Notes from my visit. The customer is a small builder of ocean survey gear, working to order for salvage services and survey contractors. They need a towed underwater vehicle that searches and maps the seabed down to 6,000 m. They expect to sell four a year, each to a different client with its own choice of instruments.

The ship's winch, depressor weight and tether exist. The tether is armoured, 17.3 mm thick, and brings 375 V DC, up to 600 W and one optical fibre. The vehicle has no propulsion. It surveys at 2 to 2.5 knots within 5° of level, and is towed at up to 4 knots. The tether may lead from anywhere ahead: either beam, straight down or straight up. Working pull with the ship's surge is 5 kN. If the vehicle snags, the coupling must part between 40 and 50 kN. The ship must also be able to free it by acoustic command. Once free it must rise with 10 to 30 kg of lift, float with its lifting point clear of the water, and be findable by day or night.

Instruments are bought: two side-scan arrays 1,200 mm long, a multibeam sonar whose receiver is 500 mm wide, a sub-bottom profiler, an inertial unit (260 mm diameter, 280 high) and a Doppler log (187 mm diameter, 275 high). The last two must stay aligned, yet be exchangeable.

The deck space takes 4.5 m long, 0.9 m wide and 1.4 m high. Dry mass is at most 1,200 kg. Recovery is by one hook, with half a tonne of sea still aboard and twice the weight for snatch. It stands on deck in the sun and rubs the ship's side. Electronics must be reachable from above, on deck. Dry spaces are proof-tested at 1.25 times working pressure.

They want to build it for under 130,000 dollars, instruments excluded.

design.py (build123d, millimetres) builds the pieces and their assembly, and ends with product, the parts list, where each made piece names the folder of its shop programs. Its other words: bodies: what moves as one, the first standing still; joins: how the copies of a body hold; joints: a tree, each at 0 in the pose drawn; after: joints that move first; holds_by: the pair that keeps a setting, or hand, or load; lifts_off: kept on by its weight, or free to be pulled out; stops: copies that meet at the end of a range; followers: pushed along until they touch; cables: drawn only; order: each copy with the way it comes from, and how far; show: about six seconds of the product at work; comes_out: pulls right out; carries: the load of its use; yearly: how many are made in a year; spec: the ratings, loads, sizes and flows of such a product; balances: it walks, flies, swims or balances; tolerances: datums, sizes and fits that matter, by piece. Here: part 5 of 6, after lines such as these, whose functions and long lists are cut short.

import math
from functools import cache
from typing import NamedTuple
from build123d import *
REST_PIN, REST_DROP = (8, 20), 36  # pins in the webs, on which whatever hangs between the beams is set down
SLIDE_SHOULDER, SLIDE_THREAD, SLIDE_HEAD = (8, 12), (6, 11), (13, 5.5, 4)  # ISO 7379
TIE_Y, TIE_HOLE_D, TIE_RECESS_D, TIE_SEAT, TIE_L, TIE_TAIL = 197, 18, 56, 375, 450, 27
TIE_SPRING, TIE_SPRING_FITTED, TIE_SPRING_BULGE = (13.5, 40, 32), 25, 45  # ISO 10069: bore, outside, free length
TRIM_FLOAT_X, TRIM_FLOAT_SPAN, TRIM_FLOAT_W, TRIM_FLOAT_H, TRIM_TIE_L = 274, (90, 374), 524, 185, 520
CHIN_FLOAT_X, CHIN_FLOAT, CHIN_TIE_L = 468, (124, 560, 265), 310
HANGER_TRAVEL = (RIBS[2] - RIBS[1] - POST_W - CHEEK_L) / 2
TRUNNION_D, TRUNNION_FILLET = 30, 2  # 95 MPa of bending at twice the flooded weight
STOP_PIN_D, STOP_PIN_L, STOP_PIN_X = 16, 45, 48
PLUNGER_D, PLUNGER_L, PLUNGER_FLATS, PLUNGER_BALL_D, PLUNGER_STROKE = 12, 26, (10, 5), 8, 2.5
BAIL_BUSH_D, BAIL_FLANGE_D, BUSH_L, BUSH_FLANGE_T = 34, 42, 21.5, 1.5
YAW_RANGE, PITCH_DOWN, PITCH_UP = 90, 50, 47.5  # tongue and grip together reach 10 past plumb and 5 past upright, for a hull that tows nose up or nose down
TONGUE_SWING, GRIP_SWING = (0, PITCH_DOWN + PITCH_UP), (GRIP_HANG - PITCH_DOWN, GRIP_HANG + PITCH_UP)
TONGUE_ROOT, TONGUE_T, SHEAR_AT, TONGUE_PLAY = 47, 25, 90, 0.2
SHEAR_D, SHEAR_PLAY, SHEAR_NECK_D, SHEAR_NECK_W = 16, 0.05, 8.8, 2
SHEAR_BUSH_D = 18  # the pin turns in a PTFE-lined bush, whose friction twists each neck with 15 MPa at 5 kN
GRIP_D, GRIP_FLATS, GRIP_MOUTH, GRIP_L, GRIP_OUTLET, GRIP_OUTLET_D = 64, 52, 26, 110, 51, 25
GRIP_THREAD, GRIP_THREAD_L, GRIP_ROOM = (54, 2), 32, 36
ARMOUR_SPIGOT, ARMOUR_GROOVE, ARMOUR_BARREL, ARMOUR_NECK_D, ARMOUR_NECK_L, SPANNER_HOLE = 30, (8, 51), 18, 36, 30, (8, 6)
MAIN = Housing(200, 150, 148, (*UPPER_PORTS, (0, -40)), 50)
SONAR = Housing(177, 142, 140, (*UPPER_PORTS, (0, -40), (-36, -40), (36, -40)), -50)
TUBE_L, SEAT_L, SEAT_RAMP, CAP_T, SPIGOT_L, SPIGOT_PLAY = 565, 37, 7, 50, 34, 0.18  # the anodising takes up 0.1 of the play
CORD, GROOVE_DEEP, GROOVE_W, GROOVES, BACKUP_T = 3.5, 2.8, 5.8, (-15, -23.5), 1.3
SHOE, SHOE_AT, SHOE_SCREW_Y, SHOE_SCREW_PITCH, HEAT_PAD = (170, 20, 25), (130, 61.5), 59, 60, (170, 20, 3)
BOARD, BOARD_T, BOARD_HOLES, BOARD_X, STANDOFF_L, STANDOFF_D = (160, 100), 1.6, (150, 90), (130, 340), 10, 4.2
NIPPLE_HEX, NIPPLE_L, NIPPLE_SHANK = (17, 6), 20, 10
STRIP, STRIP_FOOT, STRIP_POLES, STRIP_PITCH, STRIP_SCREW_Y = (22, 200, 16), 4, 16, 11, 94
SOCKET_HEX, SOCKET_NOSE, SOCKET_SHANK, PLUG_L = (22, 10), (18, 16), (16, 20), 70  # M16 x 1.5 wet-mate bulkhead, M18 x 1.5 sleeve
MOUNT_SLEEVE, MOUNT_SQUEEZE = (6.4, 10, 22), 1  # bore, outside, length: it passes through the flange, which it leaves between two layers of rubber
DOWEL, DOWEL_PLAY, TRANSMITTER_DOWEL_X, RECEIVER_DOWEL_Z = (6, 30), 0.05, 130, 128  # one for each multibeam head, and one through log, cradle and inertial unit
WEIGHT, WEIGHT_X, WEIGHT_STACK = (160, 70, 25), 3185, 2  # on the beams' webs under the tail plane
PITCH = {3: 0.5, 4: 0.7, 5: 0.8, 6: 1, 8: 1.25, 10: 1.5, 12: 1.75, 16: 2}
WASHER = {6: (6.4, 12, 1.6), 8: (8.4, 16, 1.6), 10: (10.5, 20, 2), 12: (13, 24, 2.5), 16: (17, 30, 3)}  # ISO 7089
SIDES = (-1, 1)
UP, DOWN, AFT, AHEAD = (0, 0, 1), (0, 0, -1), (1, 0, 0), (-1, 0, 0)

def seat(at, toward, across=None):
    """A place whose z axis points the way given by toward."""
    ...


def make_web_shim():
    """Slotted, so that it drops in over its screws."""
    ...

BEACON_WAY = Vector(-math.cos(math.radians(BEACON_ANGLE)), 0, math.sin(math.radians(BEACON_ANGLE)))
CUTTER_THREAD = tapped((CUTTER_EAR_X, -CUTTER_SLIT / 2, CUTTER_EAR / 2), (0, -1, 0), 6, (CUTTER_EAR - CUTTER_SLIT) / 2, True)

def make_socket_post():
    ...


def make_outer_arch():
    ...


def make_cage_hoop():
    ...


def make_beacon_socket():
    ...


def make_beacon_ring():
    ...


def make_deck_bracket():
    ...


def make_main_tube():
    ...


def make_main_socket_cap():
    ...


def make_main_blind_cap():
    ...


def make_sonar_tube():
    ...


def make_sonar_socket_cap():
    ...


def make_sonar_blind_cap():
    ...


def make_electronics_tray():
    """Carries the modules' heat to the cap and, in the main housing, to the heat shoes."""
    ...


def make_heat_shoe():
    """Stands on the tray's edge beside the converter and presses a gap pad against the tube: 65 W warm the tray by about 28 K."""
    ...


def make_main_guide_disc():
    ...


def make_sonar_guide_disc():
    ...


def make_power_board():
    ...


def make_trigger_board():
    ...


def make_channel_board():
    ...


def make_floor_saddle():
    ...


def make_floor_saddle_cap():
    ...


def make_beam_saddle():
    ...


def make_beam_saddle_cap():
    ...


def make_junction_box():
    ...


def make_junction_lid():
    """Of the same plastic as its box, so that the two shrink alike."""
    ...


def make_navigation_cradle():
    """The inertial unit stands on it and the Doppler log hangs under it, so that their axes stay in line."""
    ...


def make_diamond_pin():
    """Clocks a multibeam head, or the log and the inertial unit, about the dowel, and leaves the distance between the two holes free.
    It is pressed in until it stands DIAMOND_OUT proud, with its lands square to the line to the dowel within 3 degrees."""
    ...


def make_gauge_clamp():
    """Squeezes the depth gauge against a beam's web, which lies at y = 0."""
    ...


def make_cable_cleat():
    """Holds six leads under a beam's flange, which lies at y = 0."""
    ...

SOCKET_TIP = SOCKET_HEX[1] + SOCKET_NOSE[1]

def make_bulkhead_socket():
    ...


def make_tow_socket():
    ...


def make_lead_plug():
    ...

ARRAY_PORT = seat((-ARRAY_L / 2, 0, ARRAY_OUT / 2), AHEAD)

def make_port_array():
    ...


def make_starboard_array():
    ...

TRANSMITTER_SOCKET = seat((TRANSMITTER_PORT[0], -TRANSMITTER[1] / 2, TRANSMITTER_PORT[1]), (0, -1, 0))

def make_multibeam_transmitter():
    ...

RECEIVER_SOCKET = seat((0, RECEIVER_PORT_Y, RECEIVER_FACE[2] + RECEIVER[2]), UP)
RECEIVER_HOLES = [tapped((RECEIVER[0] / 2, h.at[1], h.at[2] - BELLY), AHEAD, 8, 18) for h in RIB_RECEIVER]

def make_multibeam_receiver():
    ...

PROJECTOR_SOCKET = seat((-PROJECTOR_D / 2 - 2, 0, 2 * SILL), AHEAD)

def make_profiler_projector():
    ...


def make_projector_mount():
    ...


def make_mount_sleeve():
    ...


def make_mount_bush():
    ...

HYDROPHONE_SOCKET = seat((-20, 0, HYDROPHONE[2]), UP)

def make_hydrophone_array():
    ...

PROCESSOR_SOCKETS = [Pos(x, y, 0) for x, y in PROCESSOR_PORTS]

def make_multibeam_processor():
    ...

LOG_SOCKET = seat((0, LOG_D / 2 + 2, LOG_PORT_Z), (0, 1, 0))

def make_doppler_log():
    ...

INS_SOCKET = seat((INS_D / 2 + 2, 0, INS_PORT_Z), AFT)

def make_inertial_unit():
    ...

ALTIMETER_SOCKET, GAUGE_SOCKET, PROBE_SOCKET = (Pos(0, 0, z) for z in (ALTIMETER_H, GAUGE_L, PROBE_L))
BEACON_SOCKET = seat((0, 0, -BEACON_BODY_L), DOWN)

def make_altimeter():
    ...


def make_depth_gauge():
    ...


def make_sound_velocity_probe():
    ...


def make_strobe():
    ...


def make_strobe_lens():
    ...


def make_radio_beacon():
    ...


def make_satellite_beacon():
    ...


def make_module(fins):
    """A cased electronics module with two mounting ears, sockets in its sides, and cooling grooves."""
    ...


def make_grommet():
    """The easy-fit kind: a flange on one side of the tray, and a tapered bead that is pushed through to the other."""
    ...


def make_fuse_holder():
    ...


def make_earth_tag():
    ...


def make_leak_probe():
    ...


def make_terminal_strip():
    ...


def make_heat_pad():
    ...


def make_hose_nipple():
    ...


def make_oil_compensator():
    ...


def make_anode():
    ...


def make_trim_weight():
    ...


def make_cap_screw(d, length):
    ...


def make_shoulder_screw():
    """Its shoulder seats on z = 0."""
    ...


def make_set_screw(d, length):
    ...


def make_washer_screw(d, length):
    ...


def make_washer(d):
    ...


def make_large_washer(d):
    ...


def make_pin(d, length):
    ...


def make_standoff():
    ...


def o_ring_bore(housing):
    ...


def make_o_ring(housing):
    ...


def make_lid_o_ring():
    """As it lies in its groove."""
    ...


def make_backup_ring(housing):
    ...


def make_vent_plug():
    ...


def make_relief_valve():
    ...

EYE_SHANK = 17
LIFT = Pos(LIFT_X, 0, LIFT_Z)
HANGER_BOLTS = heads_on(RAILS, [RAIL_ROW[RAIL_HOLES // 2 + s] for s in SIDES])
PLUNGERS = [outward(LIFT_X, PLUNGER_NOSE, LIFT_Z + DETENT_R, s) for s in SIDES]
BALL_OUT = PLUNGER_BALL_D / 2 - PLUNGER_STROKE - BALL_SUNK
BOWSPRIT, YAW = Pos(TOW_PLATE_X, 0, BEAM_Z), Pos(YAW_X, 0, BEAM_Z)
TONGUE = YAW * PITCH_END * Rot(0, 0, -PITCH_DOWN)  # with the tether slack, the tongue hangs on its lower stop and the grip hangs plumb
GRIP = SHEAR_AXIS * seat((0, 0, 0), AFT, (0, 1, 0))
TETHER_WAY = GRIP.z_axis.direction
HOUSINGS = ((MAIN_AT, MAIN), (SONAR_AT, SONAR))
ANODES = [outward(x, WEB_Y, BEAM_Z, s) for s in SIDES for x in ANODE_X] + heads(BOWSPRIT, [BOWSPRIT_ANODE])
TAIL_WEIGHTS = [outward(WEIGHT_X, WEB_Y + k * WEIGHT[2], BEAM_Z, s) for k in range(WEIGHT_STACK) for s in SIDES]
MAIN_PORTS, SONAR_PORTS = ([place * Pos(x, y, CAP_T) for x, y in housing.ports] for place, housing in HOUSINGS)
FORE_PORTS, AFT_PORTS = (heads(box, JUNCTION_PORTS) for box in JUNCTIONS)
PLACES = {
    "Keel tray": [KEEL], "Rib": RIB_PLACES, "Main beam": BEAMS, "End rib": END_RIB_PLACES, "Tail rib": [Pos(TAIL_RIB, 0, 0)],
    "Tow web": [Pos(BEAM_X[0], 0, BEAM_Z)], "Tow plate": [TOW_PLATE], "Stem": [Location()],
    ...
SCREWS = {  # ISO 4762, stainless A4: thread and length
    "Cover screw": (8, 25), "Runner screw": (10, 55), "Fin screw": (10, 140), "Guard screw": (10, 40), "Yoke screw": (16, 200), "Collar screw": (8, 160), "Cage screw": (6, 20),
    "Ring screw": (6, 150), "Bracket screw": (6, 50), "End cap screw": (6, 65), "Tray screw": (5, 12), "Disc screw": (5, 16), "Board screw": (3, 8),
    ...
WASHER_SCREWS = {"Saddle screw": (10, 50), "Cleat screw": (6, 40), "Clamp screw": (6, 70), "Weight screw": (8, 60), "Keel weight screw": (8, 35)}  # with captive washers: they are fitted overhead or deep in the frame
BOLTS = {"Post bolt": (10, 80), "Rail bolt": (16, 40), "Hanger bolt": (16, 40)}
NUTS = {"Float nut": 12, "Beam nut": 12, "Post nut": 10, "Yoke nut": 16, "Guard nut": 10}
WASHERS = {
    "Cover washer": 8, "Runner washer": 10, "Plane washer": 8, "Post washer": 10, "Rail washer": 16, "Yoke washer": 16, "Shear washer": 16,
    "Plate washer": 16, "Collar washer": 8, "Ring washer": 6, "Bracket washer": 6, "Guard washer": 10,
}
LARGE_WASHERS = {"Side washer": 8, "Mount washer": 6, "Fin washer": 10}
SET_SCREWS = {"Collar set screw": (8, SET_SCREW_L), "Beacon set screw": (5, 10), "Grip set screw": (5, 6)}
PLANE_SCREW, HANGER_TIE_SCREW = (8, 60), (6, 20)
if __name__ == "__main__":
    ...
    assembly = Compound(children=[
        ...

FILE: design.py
        *[place * make_outer_arch() for place in PLACES["Outer arch"]],  # Outer arch
        *[place * make_cage_hoop() for place in PLACES["Cage hoop"]],  # Cage hoop
        *[place * make_cap_screw(*SCREWS["Cage screw"]) for place in PLACES["Cage screw"]],  # Cage screw
        *[place * make_beacon_socket() for place in PLACES["Beacon socket"]],  # Beacon socket
        *[place * make_beacon_ring() for place in PLACES["Beacon ring"]],  # Beacon ring
        *[place * make_washer(WASHERS["Ring washer"]) for place in PLACES["Ring washer"]],  # Ring washer
        *[place * make_cap_screw(*SCREWS["Ring screw"]) for place in PLACES["Ring screw"]],  # Ring screw
        *[place * make_strobe() for place in PLACES["Strobe"]],  # Strobe
        *[place * make_strobe_lens() for place in PLACES["Strobe lens"]],  # Strobe lens
        *[place * make_radio_beacon() for place in PLACES["Radio beacon"]],  # Radio beacon
        *[place * make_deck_bracket() for place in PLACES["Deck bracket"]],  # Deck bracket
        *[place * make_washer(WASHERS["Bracket washer"]) for place in PLACES["Bracket washer"]],  # Bracket washer
        *[place * make_cap_screw(*SCREWS["Bracket screw"]) for place in PLACES["Bracket screw"]],  # Bracket screw
        *[place * make_satellite_beacon() for place in PLACES["Satellite beacon"]],  # Satellite beacon
        *[place * make_set_screw(*SET_SCREWS["Beacon set screw"]) for place in PLACES["Beacon set screw"]],  # Beacon set screw
        *[place * make_main_tube() for place in PLACES["Main tube"]],  # Main tube
        *[place * make_main_socket_cap() for place in PLACES["Main socket cap"]],  # Main socket cap
        *[place * make_main_blind_cap() for place in PLACES["Main blind cap"]],  # Main blind cap
        *[place * make_main_guide_disc() for place in PLACES["Main guide disc"]],  # Main guide disc
        *[place * make_sonar_tube() for place in PLACES["Sonar tube"]],  # Sonar tube
        *[place * make_sonar_socket_cap() for place in PLACES["Sonar socket cap"]],  # Sonar socket cap
        *[place * make_sonar_blind_cap() for place in PLACES["Sonar blind cap"]],  # Sonar blind cap
        *[place * make_sonar_guide_disc() for place in PLACES["Sonar guide disc"]],  # Sonar guide disc
        *[place * make_o_ring(MAIN) for place in PLACES["Main O-ring"]],  # Main O-ring
        *[place * make_backup_ring(MAIN) for place in PLACES["Main backup ring"]],  # Main backup ring
        *[place * make_o_ring(SONAR) for place in PLACES["Sonar O-ring"]],  # Sonar O-ring
        *[place * make_backup_ring(SONAR) for place in PLACES["Sonar backup ring"]],  # Sonar backup ring
        *[place * make_cap_screw(*SCREWS["End cap screw"]) for place in PLACES["End cap screw"]],  # End cap screw
        *[place * make_relief_valve() for place in PLACES["Relief valve"]],  # Relief valve
        *[place * make_electronics_tray() for place in PLACES["Electronics tray"]],  # Electronics tray
        *[place * make_heat_shoe() for place in PLACES["Heat shoe"]],  # Heat shoe
        *[place * make_cap_screw(*SCREWS["Shoe screw"]) for place in PLACES["Shoe screw"]],  # Shoe screw
        *[place * make_heat_pad() for place in PLACES["Heat pad"]],  # Heat pad
        *[place * make_grommet() for place in PLACES["Grommet"]],  # Grommet
        *[place * make_cap_screw(*SCREWS["Tray screw"]) for place in PLACES["Tray screw"]],  # Tray screw
        *[place * make_cap_screw(*SCREWS["Disc screw"]) for place in PLACES["Disc screw"]],  # Disc screw
        *[place * make_standoff() for place in PLACES["Standoff"]],  # Standoff
        *[place * make_cap_screw(*SCREWS["Board screw"]) for place in PLACES["Board screw"]],  # Board screw
        *[place * make_power_board() for place in PLACES["Power board"]],  # Power board
        *[place * make_trigger_board() for place in PLACES["Trigger board"]],  # Trigger board
        *[place * make_channel_board() for place in PLACES["Channel board"]],  # Channel board
        *[place * make_module(7) for place in PLACES["DC converter"]],  # DC converter
        *[place * make_module(2) for place in PLACES["Fibre multiplexer"]],  # Fibre multiplexer
        *[place * make_module(3) for place in PLACES["Network switch"]],  # Network switch
        *[place * make_module(6) for place in PLACES["Profiler amplifier"]],  # Profiler amplifier
        *[place * make_module(4) for place in PLACES["Sonar processor"]],  # Sonar processor
        *[place * make_leak_probe() for place in PLACES["Leak probe"]],  # Leak probe
        *[place * make_cap_screw(*SCREWS["Probe screw"]) for place in PLACES["Probe screw"]],  # Probe screw
        *[place * make_cap_screw(*SCREWS["Module screw"]) for place in PLACES["Module screw"]],  # Module screw
        *[place * make_fuse_holder() for place in PLACES["Fuse holder"]],  # Fuse holder
        *[place * make_cap_screw(*SCREWS["Fuse screw"]) for place in PLACES["Fuse screw"]],  # Fuse screw
        *[place * make_earth_tag() for place in PLACES["Earth tag"]],  # Earth tag
        *[place * make_cap_screw(*SCREWS["Earth screw"]) for place in PLACES["Earth screw"]],  # Earth screw
        *[place * make_floor_saddle() for place in PLACES["Floor saddle"]],  # Floor saddle
        *[place * make_floor_saddle_cap() for place in PLACES["Floor saddle cap"]],  # Floor saddle cap
        *[place * make_beam_saddle() for place in PLACES["Beam saddle"]],  # Beam saddle
        *[place * make_beam_saddle_cap() for place in PLACES["Beam saddle cap"]],  # Beam saddle cap
        *[place * make_washer_screw(*WASHER_SCREWS["Saddle screw"]) for place in PLACES["Saddle screw"]],  # Saddle screw
        *[place * make_cap_screw(*SCREWS["Saddle foot screw"]) for place in PLACES["Saddle foot screw"]],  # Saddle foot screw
        *[place * make_cap_screw(*SCREWS["Web screw"]) for place in PLACES["Web screw"]],  # Web screw
        *[place * make_shoulder_screw() for place in PLACES["Slide screw"]],  # Slide screw
        *[place * make_cap_screw(*SCREWS["Cradle screw"]) for place in PLACES["Cradle screw"]],  # Cradle screw
        *[place * make_web_shim() for place in PLACES["Web shim"]],  # Web shim
        *[place * make_pin(*REST_PIN) for place in PLACES["Rest pin"]],  # Rest pin
        *[place * make_pin(*DOWEL) for place in PLACES["Dowel"]],  # Dowel
        *[place * make_junction_box() for place in PLACES["Junction box"]],  # Junction box
        *[place * make_lid_o_ring() for place in PLACES["Lid O-ring"]],  # Lid O-ring
        *[place * make_junction_lid() for place in PLACES["Junction lid"]],  # Junction lid
        *[place * make_cap_screw(*SCREWS["Lid screw"]) for place in PLACES["Lid screw"]],  # Lid screw
        *[place * make_vent_plug() for place in PLACES["Vent plug"]],  # Vent plug
        *[place * make_hose_nipple() for place in PLACES["Hose nipple"]],  # Hose nipple
        *[place * make_oil_compensator() for place in PLACES["Oil compensator"]],  # Oil compensator
        *[place * make_cap_screw(*SCREWS["Compensator screw"]) for place in PLACES["Compensator screw"]],  # Compensator screw
        *[place * make_terminal_strip() for place in PLACES["Terminal strip"]],  # Terminal strip
        *[place * make_cap_screw(*SCREWS["Strip screw"]) for place in PLACES["Strip screw"]],  # Strip screw
        *[place * make_bulkhead_socket() for place in PLACES["Bulkhead socket"]],  # Bulkhead socket
        *[place * make_bulkhead_socket() for place in PLACES["Hybrid socket"]],  # Hybrid socket
        *[place * make_tow_socket() for place in PLACES["Tow socket"]],  # Tow socket
        *[place * make_socket_post() for place in PLACES["Socket post"]],  # Socket post
        *[place * make_cap_screw(*SCREWS["Socket screw"]) for place in PLACES["Socket screw"]],  # Socket screw
        *[place * make_lead_plug() for place in PLACES["Hybrid plug"]],  # Hybrid plug
        *[place * make_lead_plug() for place in PLACES["Lead plug"]],  # Lead plug
        *[place * make_lead_plug() for place in PLACES["Array plug"]],  # Array plug
        *[place * make_lead_plug() for place in PLACES["Beacon plug"]],  # Beacon plug
        *[place * make_lead_plug() for place in PLACES["Tether plug"]],  # Tether plug
        *[place * make_cable_cleat() for place in PLACES["Cable cleat"]],  # Cable cleat
        *[place * make_washer_screw(*WASHER_SCREWS["Cleat screw"]) for place in PLACES["Cleat screw"]],  # Cleat screw
        *[place * make_port_array() for place in PLACES["Port array"]],  # Port array
        *[place * make_starboard_array() for place in PLACES["Starboard array"]],  # Starboard array
        *[place * make_cap_screw(*SCREWS["Array screw"]) for place in PLACES["Array screw"]],  # Array screw
        *[place * make_multibeam_transmitter() for place in PLACES["Multibeam transmitter"]],  # Multibeam transmitter
        *[place * make_multibeam_receiver() for place in PLACES["Multibeam receiver"]],  # Multibeam receiver
        *[place * make_cap_screw(*SCREWS["Receiver screw"]) for place in PLACES["Receiver screw"]],  # Receiver screw
        *[place * make_multibeam_processor() for place in PLACES["Multibeam processor"]],  # Multibeam processor
        *[place * make_projector_mount() for place in PLACES["Projector mount"]],  # Projector mount
        *[place * make_profiler_projector() for place in PLACES["Profiler projector"]],  # Profiler projector
        *[place * make_mount_sleeve() for place in PLACES["Mount sleeve"]],  # Mount sleeve
        *[place * make_mount_bush() for place in PLACES["Mount bush"]],  # Mount bush
        *[place * make_large_washer(LARGE_WASHERS["Mount washer"]) for place in PLACES["Mount washer"]],  # Mount washer
        *[place * make_cap_screw(*SCREWS["Projector screw"]) for place in PLACES["Projector screw"]],  # Projector screw
        *[place * make_hydrophone_array() for place in PLACES["Hydrophone array"]],  # Hydrophone array
        *[place * make_cap_screw(*SCREWS["Transducer screw"]) for place in PLACES["Transducer screw"]],  # Transducer screw
        *[place * make_navigation_cradle() for place in PLACES["Navigation cradle"]],  # Navigation cradle
        *[place * make_diamond_pin() for place in PLACES["Diamond pin"]],  # Diamond pin
        *[place * make_doppler_log() for place in PLACES["Doppler log"]],  # Doppler log
        *[place * make_inertial_unit() for place in PLACES["Inertial unit"]],  # Inertial unit
        *[place * make_cap_screw(*SCREWS["Navigation screw"]) for place in PLACES["Navigation screw"]],  # Navigation screw
        *[place * make_altimeter() for place in PLACES["Altimeter"]],  # Altimeter
        *[place * make_cap_screw(*SCREWS["Altimeter screw"]) for place in PLACES["Altimeter screw"]],  # Altimeter screw
        *[place * make_sound_velocity_probe() for place in PLACES["Sound velocity probe"]],  # Sound velocity probe
        *[place * make_cap_screw(*SCREWS["Velocity probe screw"]) for place in PLACES["Velocity probe screw"]],  # Velocity probe screw
        *[place * make_depth_gauge() for place in PLACES["Depth gauge"]],  # Depth gauge
        *[place * make_gauge_clamp() for place in PLACES["Gauge clamp"]],  # Gauge clamp
        *[place * make_washer_screw(*WASHER_SCREWS["Clamp screw"]) for place in PLACES["Clamp screw"]],  # Clamp screw
        *[place * make_anode() for place in PLACES["Anode"]],  # Anode
        *[place * make_cap_screw(*SCREWS["Anode screw"]) for place in PLACES["Anode screw"]],  # Anode screw
        *[place * make_trim_weight() for place in PLACES["Trim weight"]],  # Trim weight
        *[place * make_washer_screw(*WASHER_SCREWS["Weight screw"]) for place in PLACES["Weight screw"]],  # Weight screw
        *[place * make_washer_screw(*WASHER_SCREWS["Keel weight screw"]) for place in PLACES["Keel weight screw"]],  # Keel weight screw
    ])

# ================================================================ the product
ORANGE, YELLOW, BLACK, GREY = "#f7991c plastic", "#d9a441 paint", "#17181a plastic", "#9a9a9c paint"
ALLOY, SHEET_ALLOY, STAINLESS, ACETAL, NITRILE = "aluminium 6061-T6", "aluminium 5052-H32", "stainless steel 316", "acetal (POM)", "rubber NBR"
WEATHER_RUBBER, TITANIUM = "rubber EPDM", "titanium"
HOUSING_ALLOY = "aluminium 7075-T6"  # extruded tube and bar with a certificate; hard anodised, sealed and under zinc anodes, never bare in the sea
SKIN_PLASTIC = "ASA"  # proof against sun and sea, and hardly heavier than the water


def made(material, finish, *names):
    return {name: {"folder": name.lower().replace(" ", "_"), "material": material, "finish": finish} for name in names}


def stainless(standard):
    # A4 throughout. Screws in tapped holes have a nylon locking patch, and those on plastic or lead are drawn up lightly
    return {"bought": standard, "finish": "stainless steel"}


def thread(male, d, pitch, place, start, end):
    return {"male": male, "d": d, "pitch": pitch, "from": list((place * Pos(0, 0, start)).position), "to": list((place * Pos(0, 0, end)).position)}


def unit(name, grams, material, finish, ports=(), threads=()):
    """A bought unit, with the threads of its sockets."""
    threads = [*threads, *[thread(True, SOCKET_NOSE[0], 1.5, port, SOCKET_HEX[1], SOCKET_TIP) for port in ports]]
    return {"bought": name, "grams": grams, "material": material, "finish": finish, **({"threads": threads} if threads else {})}


def buoyancy_module(litres):
    """Syntactic foam of 580 kg/m3, which its maker supplies in finished blocks."""
    return unit(f"syntactic buoyancy module {litres} L, 580 kg/m3, 6000 m", round(580 * litres), "syntactic epoxy", "#e9e2c6 plastic")


# The vehicle weighs 1,014 kg and lifts 22 kg in the sea, which floats its deck just clear; its centre of buoyancy lies 60 above its centre of gravity.
# The tail plane balances that lift at 2 knots: it tows within 4 degrees of level from 1.8 to 2.5 knots, and about 6.5 degrees nose up at 4.
FLOAT_LITRES = {"End float": 60.1, "Fore float": 186.4, "Middle float": 113.1, "Aft float": 189.6, "Trim float": 26.0, "Chin float": 18.2, "Side float": 9.7, "Short side float": 4.7}
LEAD_PLUG = unit("wet-mate plug, 12 contacts, 600 V, 6000 m, with M18 locking sleeve", 45, "rubber CR", "black rubber", threads=[thread(False, SOCKET_NOSE[0], 1.5, Location(), SOCKET_HEX[1], SOCKET_TIP)])
SOCKET_THREAD = thread(True, SOCKET_SHANK[0], 1.5, Location(), 0, -SOCKET_SHANK[1])
BULKHEAD = unit("wet-mate bulkhead socket M16 x 1.5 with face O-ring, 12 contacts, 600 V, 6000 m", 50, TITANIUM, "titanium", [Location()], [SOCKET_THREAD])
HYBRID = "5 contacts 600 V and 1 fibre, 6000 m"
BUSH = unit(f"flanged plain bush {TRUNNION_D} x {BAIL_BUSH_D} x {BUSH_L}, flange {BAIL_FLANGE_D}, plastic", 7.3, "filled pa6 with solid lubricant", "dark grey plastic")
LINED_BRONZE = "bronze strip with sintered bronze and PTFE lining"
PLUNGER_UNIT = f"ball plunger M{PLUNGER_D} x {PLUNGER_L} with spanner flats, stainless, heavy spring 55 to 115 N"
GRIP_THREADS = [thread(False, *GRIP_THREAD, Location(), GRIP_L, GRIP_L - GRIP_THREAD_L)], [thread(True, *GRIP_THREAD, Location(), -ARMOUR_SPIGOT, -ARMOUR_GROOVE[0])]
STROBE_UNIT = "xenon recovery strobe, 7300 m, with cells and pressure switch"
PIECES = {
    **made(ALLOY, "light grey paint", "Main beam", "Rib", "End rib", "Tail rib", "Tow plate", "Tow web", "Beacon shelf"), **made(SHEET_ALLOY, "light grey paint", "Keel tray", "Stem"),
    **made(ALLOY, GREY, "Bowsprit", "Beacon collar"), **made(ALLOY, "aluminium", "Heat shoe"), **made(SHEET_ALLOY, "aluminium", "Navigation cradle", "Electronics tray", "Web shim"),
    **made(SKIN_PLASTIC, ORANGE, "Nose fairing", "Tail fairing", "Fore deck cover", "Aft deck cover", "Fore belly pan", "Aft belly pan"),
    **made("HDPE", ORANGE, "Fin", "Tail plane"), **made("HDPE", BLACK, "Skid", "Array guard", "Fin guard"),
    **made(ACETAL, ORANGE, "Screw cup", "Rail pad"),
    **made(ACETAL, "white plastic", "Beacon socket", "Main guide disc", "Sonar guide disc", "Junction box", "Junction lid"),
    **made(ACETAL, BLACK, "Beacon ring", "Deck bracket", "Floor saddle", "Floor saddle cap", "Beam saddle", "Beam saddle cap", "Gauge clamp", "Cable cleat", "Socket post"),
    **made(STAINLESS, "stainless steel", "Lift rail", "Lift post", "Hanger cheek", "Hanger tie", "Cross bar", "Lift lug", "Barrel nut", "Fin strut"),
    **made(STAINLESS, "stainless steel", "Fixed yoke", "Tongue yoke", "Tow link", "Yoke pin", "Shear pin"),
    **{name: {**made(STAINLESS, "stainless steel", name)[name], "threads": threads} for name, threads in zip(("Cable grip", "Armour socket"), GRIP_THREADS)},
    **made(STAINLESS, YELLOW, "Cage base", "Outer arch", "Inner arch", "Cage hoop"),
    # The housings' threads and screw seats are masked from the anodising, so that the screws bond tube, caps, anode and earth.
    **made(HOUSING_ALLOY, "dark grey anodised aluminium", "Main tube", "Main socket cap", "Main blind cap", "Sonar tube", "Sonar socket cap", "Sonar blind cap"),
    **made(WEATHER_RUBBER, "black rubber", "Friction washer", "Projector mount"),
    **made("FR4", "green plastic", "Power board", "Trigger board", "Channel board"),
    **made(STAINLESS, "stainless steel", "Diamond pin"), **made(ALLOY, "light grey paint", "Lift brace"),

    **{name: buoyancy_module(litres) for name, litres in FLOAT_LITRES.items()},
    **{name: stainless(f"{standard} M{d}x{length}") for standard, sizes in (("ISO4762", SCREWS), ("ISO4017", BOLTS), ("ISO4026", SET_SCREWS)) for name, (d, length) in sizes.items()},
    **{name: stainless(f"{standard} M{d}") for standard, sizes in (("ISO7040", NUTS), ("ISO7089", WASHERS)) for name, d in sizes.items()},
    **{name: {"bought": f"socket cap screw M{d} x {length} with captive washer, ISO 10644, stainless A4", "material": STAINLESS, "finish": "stainless steel",
              "threads": [thread(True, d, PITCH[d], Location(), 0, WASHER[d][2] - length)]} for name, (d, length) in WASHER_SCREWS.items()},
    "End cap screw": {"bought": "ISO4762 M{}x{}".format(*SCREWS["End cap screw"]), "material": TITANIUM, "finish": "titanium"},  # fitted with anti-seize paste
    "Slide screw": unit("shoulder screw ISO 7379 {} x {}, M6, stainless A4".format(*SLIDE_SHOULDER), 12, STAINLESS, "stainless steel", threads=[thread(True, SLIDE_THREAD[0], PITCH[SLIDE_THREAD[0]], Location(), 0, -SLIDE_THREAD[1])]),
    "Plane screw": stainless("ISO7380 M{}x{}".format(*PLANE_SCREW)), "Hanger tie screw": stainless("ISO10642 M{}x{}".format(*HANGER_TIE_SCREW)),
    "Tie rod": stainless(f"ROD M12x{TIE_L}"), "Trim rod": stainless(f"ROD M12x{TRIM_TIE_L}"), "Chin rod": stainless(f"ROD M12x{CHIN_TIE_L}"),
    "Stop pin": unit(f"grooved pin ISO 8740 {STOP_PIN_D} x {STOP_PIN_L}, stainless A4", 71, STAINLESS, "stainless steel"), "Standoff": {"bought": f"STANDOFF M3x{STANDOFF_L}"},
    "Rest pin": unit("grooved pin ISO 8740 {} x {}, stainless A4".format(*REST_PIN), 7.8, STAINLESS, "stainless steel"), "Dowel": stainless("ISO2338 {}x{}".format(*DOWEL)),
    "Split pin": unit("opened split pin ISO1234 4 x 25, in 16 mm pin, stainless A4", 2.9, STAINLESS, "stainless steel") | {"set": True},
    "Ball plunger": unit(PLUNGER_UNIT, 17.5, STAINLESS, "stainless steel", threads=[thread(True, PLUNGER_D, PITCH[PLUNGER_D], Location(), -PLUNGER_FLATS[1], -PLUNGER_L)]),
    "Plunger ball": unit(PLUNGER_UNIT, 2.1, "hardened stainless steel", "stainless steel"),
    "Side washer": unit("large washer ISO7093 M8, stainless A4", 6.3, STAINLESS, "stainless steel"), "Mount washer": unit("large washer ISO7093 M6, stainless A4", 2.8, STAINLESS, "stainless steel"),
    "Fin washer": unit("large washer ISO7093 M10, stainless A4", 12.3, STAINLESS, "stainless steel"),
    "Tie spring": unit(f"rubber compression spring ISO 10069, {TIE_SPRING[1]} x {TIE_SPRING[0]}, {TIE_SPRING[2]} long and fitted at {TIE_SPRING_FITTED}, 70 Shore A", 48, "rubber CR", "black rubber"),
    "Mount sleeve": unit("spacer sleeve {} x {} x {}, stainless A4".format(*MOUNT_SLEEVE), 8.2, STAINLESS, "stainless steel"),
    "Mount bush": unit("rubber isolating bush 10 x 13, flange 18 x 6", 1.9, WEATHER_RUBBER, "black rubber"),
    "Lid O-ring": unit(f"O-ring 222 x {CORD}, NBR 70", 8.5, NITRILE, "black rubber"),

    "Main O-ring": {"bought": f"ORING {o_ring_bore(MAIN)}x{CORD}"}, "Sonar O-ring": {"bought": f"ORING {o_ring_bore(SONAR)}x{CORD}"},
    "Main backup ring": unit(f"back-up ring for a {MAIN.bore} bore, NBR 90", 2, NITRILE, "black rubber"),
    "Sonar backup ring": unit(f"back-up ring for a {SONAR.bore} bore, NBR 90", 2, NITRILE, "black rubber"),
    "Float washer": unit("penny washer 13 x 50 x 3, stainless A4", 44, STAINLESS, "stainless steel"),
    "Bail bush": BUSH, "Link bush": unit("flanged composite bush 25 x 28 x 21.5, flange 35, bronze-backed, 250 MPa at rest", 26, LINED_BRONZE, "bronze"),
    "Shear bush": unit(f"plain composite bush {SHEAR_D} x {SHEAR_BUSH_D} x {TONGUE_T}, bronze-backed, 250 MPa at rest", 11, LINED_BRONZE, "bronze"),
    "Handling ring": unit("eye bolt DIN580 M10, 230 kg, stainless A4", 95, STAINLESS, "stainless steel", threads=[thread(True, 10, PITCH[10], Location(), 0, -EYE_SHANK)]),
    "Vent plug": unit("screw plug M12 x 1.5 with sealing ring, stainless A4", 13, STAINLESS, "stainless steel", threads=[thread(True, 12, 1.5, Location(), 0, -12)]),
    "Relief valve": unit("pressure relief valve M12 x 1.5 with vacuum port, opens at 0.7 bar, 6000 m", 20, TITANIUM, "titanium", threads=[thread(True, 12, 1.5, Location(), 0, -12)]),
    "Hose nipple": unit("swaged hose nipple M12 x 1.5 with sealing ring, stainless A4", 30, STAINLESS, "stainless steel", threads=[thread(True, 12, 1.5, Location(), 0, -NIPPLE_SHANK)]),
    "Oil compensator": unit("oil compensator 0.3 L with sprung piston, 0.5 bar, relief valve, level gauge and fill coupling", 1200, ACETAL, BLACK),
    "Heat pad": unit("thermal gap pad {} x {} x {}, 3 W/mK, with a slip film".format(*HEAT_PAD), 30, "silicone", "grey rubber"),
    "Socket resin": unit("socketing resin for wire rope, one pack", 80, "polyester resin", "grey plastic"),
    "Cable cutter": unit("electrically fired cable cutter for 17.3 mm armoured cable, with clamp collar and lead, 6000 m", 1450, STAINLESS, "stainless steel",
                         threads=[thread(False, CUTTER_THREAD.d, CUTTER_THREAD.pitch, seat(CUTTER_THREAD.at, CUTTER_THREAD.along), 0, CUTTER_THREAD.depth)]),
    "Bend restrictor": unit("bend restrictor for 17.3 mm cable, polyurethane", 110, "TPU", "black rubber"),
    "Bulkhead socket": BULKHEAD, "Hybrid socket": {**BULKHEAD, "bought": f"hybrid bulkhead socket M16 x 1.5 with face O-ring, {HYBRID}"},
    "Tow socket": unit(f"hybrid flange socket, moulded on its lead, {HYBRID}", 150, TITANIUM, "titanium", [Location()]),
    "Lead plug": LEAD_PLUG, "Array plug": LEAD_PLUG, "Beacon plug": LEAD_PLUG,
    "Hybrid plug": {**LEAD_PLUG, "bought": f"hybrid plug with M18 locking sleeve, {HYBRID}"},
    "Tether plug": {**LEAD_PLUG, "bought": f"hybrid plug with break-away M18 sleeve, {HYBRID}"},  # the sleeve tears off when the shear pin parts
    "Fuse holder": unit("covered fuse holder 6.3 x 32 with a 3.15 A fuse, 500 V DC", 18, "PBT-GF30", "black plastic"),
    "Earth tag": unit("crimp ring terminal M4, 0.5-1.5 mm2", 0.6, "copper", "zinc"),
    "Terminal strip": unit(f"terminal strip, {STRIP_POLES} poles, 600 V 20 A", 110, "PA6", "grey plastic"),
    "Grommet": {**unit("easy-fit rubber grommet for a 20 mm hole, bore 15, 5 mm panel", 1.9, "rubber", "black rubber"), "flexible": True},
    "Leak probe": unit("leak probe, two electrodes", 1, "ABS", "blue plastic"),
    "DC converter": unit("isolated DC converter 375 V to 48 V, 600 W, with current limit set to 1.6 A at the input and thermal cut-out", 420, ALLOY, "black paint"),
    "Fibre multiplexer": unit("single-fibre gigabit multiplexer 12 V 6 W", 240, ALLOY, "blue paint"),
    "Network switch": unit("network switch with serial server 12 V 6 W", 240, ALLOY, "grey paint"),
    "Profiler amplifier": unit("chirp power amplifier 2 to 7 kHz, 48 V 100 W", 420, ALLOY, "black paint"),
    "Sonar processor": unit("sonar acquisition processor 48 V 15 W", 260, ALLOY, "grey paint"),
    "Port array": unit("chirp side-scan array 75 kHz, port, 6000 m", 13000, "TPU", BLACK, [ARRAY_PORT]),
    "Starboard array": unit("chirp side-scan array 75 kHz, starboard, 6000 m", 13000, "TPU", BLACK, [ARRAY_PORT]),
    "Multibeam transmitter": unit("multibeam transmitter 200 kHz, 6000 m", 17000, TITANIUM, BLACK, [TRANSMITTER_SOCKET]),
    "Multibeam receiver": unit("multibeam receiver 200 kHz, 6000 m", 13000, TITANIUM, BLACK, [RECEIVER_SOCKET], [thread(False, h.d, h.pitch, seat(h.at, h.along), 0, h.depth) for h in RECEIVER_HOLES]),
    "Multibeam processor": unit("multibeam processor in a titanium bottle, 48 V 120 W, 6000 m", 20000, TITANIUM, "titanium", PROCESSOR_SOCKETS),
    "Profiler projector": unit("sub-bottom projector 2 to 7 kHz, 6000 m", 9000, "TPU", BLACK, [PROJECTOR_SOCKET]),
    "Hydrophone array": unit("hydrophone line array with baffle, 6000 m", 3000, "TPU", BLACK, [HYDROPHONE_SOCKET]),
    "Inertial unit": unit("fibre-optic inertial navigation unit 24 V 20 W, 6000 m", 25000, TITANIUM, "titanium", [INS_SOCKET]),
    "Doppler log": unit("Doppler velocity log 300 kHz, 24 V 12 W, 6000 m", 14000, TITANIUM, "titanium", [LOG_SOCKET]),
    "Altimeter": unit("altimeter 200 kHz, 24 V 2 W, 6000 m", 1300, TITANIUM, BLACK, [ALTIMETER_SOCKET]),
    "Depth gauge": unit("quartz depth gauge 24 V 0.5 W, 7000 m", 1300, TITANIUM, "titanium", [GAUGE_SOCKET]),
    "Sound velocity probe": unit("sound velocity and temperature probe 24 V 1 W, 6000 m", 1200, TITANIUM, "titanium", [PROBE_SOCKET]),
    "Positioning beacon": unit("directional acoustic positioning beacon 24 V 10 W with back-up battery and release output, 7000 m", 11000, TITANIUM, BLACK, [BEACON_SOCKET]),
    "Strobe": unit(STROBE_UNIT, 1400, TITANIUM, BLACK), "Strobe lens": unit(STROBE_UNIT, 120, "glass", "clear"),
    "Radio beacon": unit("VHF recovery beacon, 7300 m, with cells and pressure switch", 1400, TITANIUM, BLACK),
    "Satellite beacon": unit("satellite recovery beacon, 7300 m, with cells", 800, TITANIUM, "#6d5a50 plastic"),
    "Anode": unit("zinc disc anode 70 x 25", 630, "zinc", "zinc"),
    "Trim weight": unit("lead trim weight 3.1 kg", 3100, "lead", "dark grey paint"),
}


def copies(name, which=slice(None)):
    return [f"{name}-{k + 1}" for k in range(len(PLACES[name]))][which]


def listed(what):
    return copies(what) if isinstance(what, str) else what


def place_of(copy):
    name, number = copy.rsplit("-", 1)
    return PLACES[name][int(number) - 1]


def put(what, travel=60, way=None):
    """Steps that bring in a piece's copies, or the copies listed: from the way given, or each along its own axis."""
    ways = {}
    for copy in listed(what):
        ways.setdefault(tuple(round(v, 4) for v in way or place_of(copy).z_axis.direction), []).append(copy)
    return [{"put": names, "from": list(direction), "travel": travel} for direction, names in ways.items()]


def fit(*whats):
    """Screws, nuts and washers, each from just beyond its own length."""
    lengths = {name: length for sizes in (SCREWS, WASHER_SCREWS, BOLTS, SET_SCREWS) for name, (_, length) in sizes.items()}
    return [step for what in whats for step in put(what, lengths.get(listed(what)[0].rsplit("-", 1)[0], 28) + 2)]


def each(what, *moves):
    """Copies that come in by several moves, which are mirrored for those to port."""
    return [{"put": [copy], "path": [[x, y * math.copysign(1, place_of(copy).position.Y), z] for x, y, z in moves]} for copy in listed(what)]


def group(name, steps, *moves):
    """What is built on the bench, and its way in."""
    first = {"put": steps[0]["put"]}
    return [{"group": name, "steps": [first, *steps[1:]]}, {"put": [f"@{name}"], "path": [list(move) for move in moves]}]


def half(name, k):
    count = len(PLACES[name]) // 2
    return copies(name, slice(k * count, (k + 1) * count))


def sockets_at(ports):
    return [copy for name in ("Bulkhead socket", "Hybrid socket") for copy in copies(name) if place_of(copy) in ports]


def housing_steps(k, title, boards, modules):
    out = tuple(HOUSINGS[k][0].z_axis.direction)
    back = tuple(-v for v in out)
    sockets = sockets_at((MAIN_PORTS, SONAR_PORTS)[k])
    screws, module_screws = half("End cap screw", k), copies("Module screw", slice(6 * k, 6 + 4 * k))
    seals = [[f"{title} {ring}-{n}"] for n in (1, 2, 3, 4) for ring in ("backup ring", "O-ring")]
    chassis = [
        *put(copies("Electronics tray")[k:k + 1]), *put(half("Standoff", k), 12, DOWN), *put(half("Grommet", k), 10), *put(modules), *fit(module_screws),
        *[*put("Heat shoe", 20), *fit("Shoe screw"), *put("Heat pad", 10), *put("Fuse holder", 20), *put("Earth tag", 10), *fit("Fuse screw", "Earth screw")] * (k == 0),
        *put(boards), *fit(half("Board screw", k)),
        *put(f"{title} socket cap", 60, out), *fit(half("Tray screw", k)), *put(sockets, 25), *[step for seal in seals[:4] for step in put(seal, TUBE_L, back)],
        *put(f"{title} guide disc", 30, back), *fit(half("Disc screw", k)), *put(half("Leak probe", k), 10), *fit(half("Probe screw", k)),
    ]
    blind = [
        *put(f"{title} blind cap"), *[step for seal in seals[4:] for step in put(seal, 40, out)],
        *fit(half("Relief valve", k)), *put([copies("Anode")[len(ANODES) + k]]), *fit([copies("Anode screw")[len(ANODES) + k]]),
    ]
    return [
        *put(f"{title} tube"), *group(f"{title} chassis", chassis, Vector(out) * TUBE_L), *group(f"{title} closure", blind, Vector(back) * 50), *fit(screws),
    ]


def hung_steps(k):
    return [*put(half("Beam saddle", k), 120, UP), *put(half("Beam saddle cap", k), 120, DOWN), *fit(copies("Saddle screw", slice(4 + 4 * k, 8 + 4 * k)))]


def junction_steps(k):
    sockets = sockets_at((FORE_PORTS, AFT_PORTS)[k])
    return [
        *put(half("Junction box", k)), *put(sockets, 25), *put(half("Terminal strip", k), 70), *fit(half("Strip screw", k)),
        *put(half("Lid O-ring", k), 10), *put(half("Junction lid", k)), *fit(half("Lid screw", k), copies("Vent plug")[k::2], half("Hose nipple", k)),
    ]


def one_by_one(name, travel, way, which=slice(None)):
    return [step for copy in copies(name, which) for step in put([copy], travel, way)]


ORDER = [
    # The frame: ribs are threaded on the keel tray and the beams through the ribs; then it is welded, drilled and painted.
    {"put": ["Keel tray-1"]}, *one_by_one("Rib", 2400, AFT), *put("Main beam", 2900, AFT), *put(["End rib-2"], 300, AFT), *put("Tail rib", 60, AFT),
    *put(["End rib-1"], 400, AHEAD), *put("Tow web", 100, AHEAD), *put("Tow plate", 60, AHEAD), *put("Stem", 420, UP), *put("Beacon shelf", 120, UP), *each("Lift brace", (0, 150, 0)),
    # The fixed yoke's long screws go in while the bay behind the tow plate is empty.
    *put("Bowsprit", 60, AHEAD), *put("Fixed yoke", 60, AHEAD),
    *[step for name, back in (("Plate washer", 50), ("Yoke screw", SCREWS["Yoke screw"][1] + 2)) for k, s in enumerate(SIDES) for step in each(copies(name)[k::2], (back, 0, 0), (0, 0, s * 100), (0, 400, 0))],
    # Housings, sonars and sensors.
    *each("Rest pin", (0, 22, 0)), *put([*copies("Dowel")[:2], *copies("Diamond pin")[:2]], 32), *put("Oil compensator", 100), *fit("Compensator screw"),
    *put(copies("Trim weight")[len(TAIL_WEIGHTS):]), *fit("Keel weight screw"), *put("Floor saddle", 400, UP), *fit("Saddle foot screw"),
    *group("main housing", housing_steps(0, "Main", ["Power board-1", "Trigger board-1"], ["DC converter-1", "Fibre multiplexer-1", "Network switch-1"]), (600, 0, 0), (0, 0, 800)),
    *put("Floor saddle cap", 300, UP), *fit(copies("Saddle screw")[:4]),
    *put("Multibeam transmitter", 450, UP), *each("Projector mount", (0, 0, 115), (0, 400, 0)), *put("Mount sleeve", 10),
    *each("Profiler projector", (0, 0, 115), (0, 400, 0)), *put("Mount bush", 20), *fit("Mount washer", "Projector screw"),
    *each("Hydrophone array", (0, 0, 115), (0, 400, 0)), *fit("Transducer screw"), *[step for k in range(WEIGHT_STACK) for step in put(copies("Trim weight", slice(2 * k, 2 * k + 2)), 80)], *fit("Weight screw"),
    *each("Multibeam receiver", (-12, 0, 0), (0, 0, -200)), *fit("Receiver screw"), *put("Altimeter", 450), *fit("Altimeter screw"),
    *put("Sound velocity probe", 450), *fit("Velocity probe screw"),
    *group("sonar housing", [*housing_steps(1, "Sonar", copies("Channel board"), ["Profiler amplifier-1", "Sonar processor-1"]), *hung_steps(0)], (0, 0, 700)),
    *group("multibeam processor", [*put("Multibeam processor"), *hung_steps(1)], (0, 0, 700)),
    *group("fore junction", junction_steps(0), (165, 0, 0), (0, 0, 600)), *group("aft junction", junction_steps(1), (0, 0, 600)),
    *group("navigation", [
        *put("Navigation cradle"), *put(["Dowel-3", "Diamond pin-3"], 32), *put("Doppler log", 60, DOWN), *fit(half("Navigation screw", 0)), *put("Inertial unit", 120), *fit(half("Navigation screw", 1)),
    ], (0, 0, 900)),
    # What hangs between the beams lies on its rest pins while the screws are started and the shims dropped over them.
    *fit("Web screw", "Slide screw", "Cradle screw"), *each("Web shim", (0, 0, 100), (0, 400, 0)), *put("Depth gauge", 100, (0, 1, 0)), *each("Gauge clamp", (0, 100, 0)), *fit("Clamp screw"),
    *put("Socket post", 25), *put("Tow socket", 25), *fit("Socket screw"),
    *put(copies("Anode")[:len(ANODES)]), *fit(copies("Anode screw")[:len(ANODES)]), *put("Lead plug", 20), *put("Hybrid plug", 20), *put("Cable cleat", 40, DOWN), *fit("Cleat screw"),
    # The lift posts and the floats.
    *put("Lift post", 120), *fit("Post washer", "Post bolt", "Post nut"),
    *[step for name in ("End float", "Fore float", "Middle float", "Aft float") for step in put(name, 560)],
    *put("Tie rod", 500), *each(copies("Beam nut")[:-2], (0, 0, -22), (0, 60, 0)), *put("Trim float", 560, (0, -1, 0)), *put("Trim rod", TRIM_TIE_L + 10, DOWN),
    *put("Chin float", 320, DOWN), *put("Chin rod", 340, DOWN), *each(copies("Beam nut")[-2:], (0, 0, 22), (0, 60, 0)), *put("Tie spring", 70), *put("Float washer"), *put("Float nut"),
    *each("Side float", (0, 100, 0)), *each("Short side float", (0, 100, 0)), *fit("Side washer", "Side screw"),
    # The skin, and what stands on it.
    *put("Nose fairing", 900, AHEAD), *put("Tail fairing", 500, AFT), *put("Fore belly pan", 450, DOWN), *put("Aft belly pan", 450, DOWN),
    *put("Fore deck cover", 640, UP), *put("Aft deck cover", 640, UP), *put("Screw cup", 20), *fit("Cover washer", "Cover screw"),
    *put("Skid"), *put("Array guard"), *fit("Runner washer", "Runner screw", "Handling ring"),
    *put("Port array", 20), *put("Starboard array", 20), *fit("Array screw"), *put("Array plug", 20),
    *put("Beacon collar", 200), *fit("Collar washer", "Collar screw"), *group("beacon", [*put("Positioning beacon"), *put("Beacon plug", 20)], BEACON_WAY * 320), *put("Collar set screw", 70),
    *group("cage", [*put("Cage base"), *put("Inner arch", 20), *put("Outer arch", 60), *put("Cage hoop", 200)], BEACON_WAY * 300), *fit("Cage screw"),
    *put("Beacon socket", 130), *put("Beacon ring"), *fit("Ring washer", "Ring screw"), *put(["Strobe-1", "Strobe lens-1"], 240), *put("Radio beacon", 240),
    *put("Deck bracket"), *fit("Bracket washer", "Bracket screw"), *put("Satellite beacon", 160), *fit("Beacon set screw"),
    # Each fin goes on with its guard and its struts, and the plane between them.
    *[step for k, side in enumerate(SIDES) for step in group(f"fin {k + 1}", [
        *put(half("Fin", k)), *put(half("Fin guard", k)), *fit(half("Guard washer", k), half("Guard screw", k), half("Guard nut", k)), *put(half("Fin strut", k), 20, (0, -side, 0)),
    ], (0, side * 100, 0))], *fit("Fin washer", "Fin screw"),
    *group("plane", [*put("Tail plane"), *put("Barrel nut", 30)], (0, 0, 200)), *fit("Plane washer"), *put("Plane screw", 65),
    # The lift fitting, and the rest of the tow joint, which comes apart with the nose fairing on.
    *put("Rail pad", 100), *each("Lift rail", (0, 60, 0)), *fit("Rail washer", "Rail bolt"),
    *group("hanger", [
        *put("Cross bar"), *put("Lift lug", 60, UP), *each("Friction washer", (0, 30, 0)), *[step for k in (0, 1) for step in put(half("Ball plunger", k) + half("Plunger ball", k), 20)],
        *[step for k, side in enumerate(SIDES) for step in group(f"cheek {k + 1}", [*put(half("Hanger cheek", k)), *put(half("Bail bush", k), 20), *put(half("Stop pin", k), 20)], (0, side * 60, 0))],
        *put("Hanger tie", 30, DOWN), *fit("Hanger tie screw"),
    ], (0, 0, 100)),
    *fit("Hanger bolt"), *group("link", [*put("Tow link"), *put("Link bush", 25)], (-80, 0, 0)), *put(["Yoke pin-1"], 160), *fit(["Yoke washer-1"], ["Yoke nut-1"]),
    *group("tongue", [*put("Tongue yoke"), *put("Shear bush", 30)], TONGUE.x_axis.direction * 80), *put(["Yoke pin-2"], 160), *fit(["Yoke washer-2"], ["Yoke nut-2"]),
    *group("termination", [
        *put("Armour socket"), {"put": ["Socket resin-1"], "in_place": "poured"}, *put("Cable cutter", 40), *fit("Cutter screw"), *put("Bend restrictor", 40),
        *put("Cable grip", 40, -TETHER_WAY), *fit("Grip set screw"),
    ], (-70, 0, 0)),
    *put("Shear pin", 80), *fit("Shear washer"), *put("Split pin", 30), *put("Tether plug", 70),
]

RIB_COPIES = [*copies("Rib"), *copies("End rib"), "Tail rib-1"]
WELDS = [  # TIG fillets
    *[(beam, other) for beam in copies("Main beam") for other in (*RIB_COPIES, "Tow plate-1", "Tow web-1")], *[("Keel tray-1", rib) for rib in copies("Rib")],
    *[(brace, rib) for brace in copies("Lift brace") for rib in ("Rib-2", "Rib-3")],
    ("Tow web-1", "Tow plate-1"), ("Stem-1", "Tow plate-1"), *[(other, "End rib-1") for other in ("Stem-1", *copies("Beacon shelf"))], ("Lift lug-1", "Cross bar-1"),
    *[(rod, other) for rod in ("Inner arch-1", "Outer arch-1") for other in ("Cage base-1", "Cage hoop-1")], ("Inner arch-1", "Outer arch-1"),
]
# Bushes, dowels, grooved pins and self-clinching standoffs are drawn at their holes' size; their oversize, grooves and clinch rings are left out
PRESSED = [
    *[(bush, "Tow link-1") for bush in copies("Link bush")], ("Shear bush-1", "Tongue yoke-1"), *[pair for name in ("Bail bush", "Stop pin") for pair in zip(copies(name), copies("Hanger cheek"))],
    *[(standoff, tray) for k, tray in enumerate(copies("Electronics tray")) for standoff in half("Standoff", k)],
    *[(pin, beam) for k, beam in enumerate(copies("Main beam")) for pin in half("Rest pin", k)],
    *[pair for name in ("Dowel", "Diamond pin") for pair in zip(copies(name), ("Keel tray-1", "Rib-1", "Navigation cradle-1"))],
]
CLAMPED = [
    *[(clamp, "Depth gauge-1") for clamp in copies("Gauge clamp")], ("Cable cutter-1", "Armour socket-1"),
    *[(saddle_, "Main tube-1") for name in ("Floor saddle", "Floor saddle cap") for saddle_ in copies(name)],
    *[(saddle_, held) for k, held in enumerate(("Sonar tube-1", "Multibeam processor-1")) for name in ("Beam saddle", "Beam saddle cap") for saddle_ in half(name, k)],
]
GLUED = [("Socket resin-1", "Armour socket-1"), ("Bend restrictor-1", "Cable cutter-1"), *zip(copies("Heat pad"), copies("Heat shoe"))]  # the pads are self-adhesive
BOLT_TURNS = 360 * (BOLTS["Hanger bolt"][1] + 2) / PITCH[16]
BOLT_JOINTS = {f"hanger bolt {k + 1}": place for k, place in enumerate(HANGER_BOLTS)}
BALL_JOINTS = {f"detent ball {k + 1}": place for k, place in enumerate(PLUNGERS)}
TOW_PULL, HOOK_LOAD = 5000, 30500  # N; the pull at 4 knots with the ship's surge, and for the snatch twice the weight of the hull with 500 L of sea still in it

product = {
    "name": "Deep-tow survey vehicle",
    "yearly": 4,
    "pieces": PIECES,
    "bodies": {
        "frame": ["Keel tray-1"],
        "link": ["Tow link-1", *copies("Link bush")],
        "tongue": ["Tongue yoke-1", "Shear bush-1", "Yoke pin-2", "Yoke washer-2", "Yoke nut-2"],
        "grip": ["Cable grip-1", "Armour socket-1", "Socket resin-1", "Grip set screw-1", "Cable cutter-1", "Cutter screw-1", "Bend restrictor-1", "Shear pin-1", "Shear washer-1", "Split pin-1"],
        "hanger": [copy for name in ("Hanger cheek", "Hanger tie", "Hanger tie screw", "Bail bush", "Stop pin", "Friction washer") for copy in copies(name)],
        "bail": ["Cross bar-1", "Lift lug-1", *copies("Ball plunger")],
        **{name: [ball] for name, ball in zip(BALL_JOINTS, copies("Plunger ball"))},
        **{name: [bolt] for name, bolt in zip(BOLT_JOINTS, copies("Hanger bolt"))},
    },
    "joins": [[*pair, how] for how, pairs in (("weld", WELDS), ("press", PRESSED), ("clamp", CLAMPED), ("glue", GLUED)) for pair in pairs],
    "joints": [
        {"name": "tow yaw", "type": "hinge", "on": "frame", "moves": "link", "at": list(YAW.position), "axis": list(UP), "range": [-YAW_RANGE, YAW_RANGE], "holds_by": "load"},
        {"name": "tow pitch", "type": "hinge", "on": "link", "moves": "tongue", "at": list(TONGUE.position), "axis": [0, 1, 0], "range": list(TONGUE_SWING), "holds_by": "load"},
        {"name": "grip swivel", "type": "hinge", "on": "tongue", "moves": "grip", "at": list(GRIP.position), "axis": [0, 1, 0], "range": list(GRIP_SWING), "holds_by": "load"},
        {"name": "hanger", "type": "slide", "on": "frame", "moves": "hanger", "at": list(LIFT.position), "axis": list(AFT), "range": [-HANGER_TRAVEL, HANGER_TRAVEL],  # unbolted, it only rests on its pads
         "lifts_off": True, "after": dict.fromkeys(BOLT_JOINTS, BOLT_TURNS), "holds_by": ["Hanger bolt-1", "Lift rail-1"]},
        {"name": "bail", "type": "hinge", "on": "hanger", "moves": "bail", "at": list(LIFT.position), "axis": [0, 1, 0], "range": [-90, 90], "holds_by": ["Plunger ball-1", "Hanger cheek-1"]},
        *[{"name": name, "type": "screw", "on": "hanger", "moves": name, "at": list(place.position), "axis": list(place.z_axis.direction), "pitch": PITCH[16], "range": [0, BOLT_TURNS], "comes_out": True}
          for name, place in BOLT_JOINTS.items()],
        *[{"name": name, "type": "slide", "on": "bail", "moves": name, "at": list(place.position), "axis": list(-place.z_axis.direction), "range": [BALL_OUT, BALL_OUT + PLUNGER_STROKE]}
          for name, place in BALL_JOINTS.items()],
    ],
    "followers": [{"joint": name, "between": pair, "toward": -1} for name, *pair in zip(BALL_JOINTS, copies("Plunger ball"), copies("Hanger cheek"))],
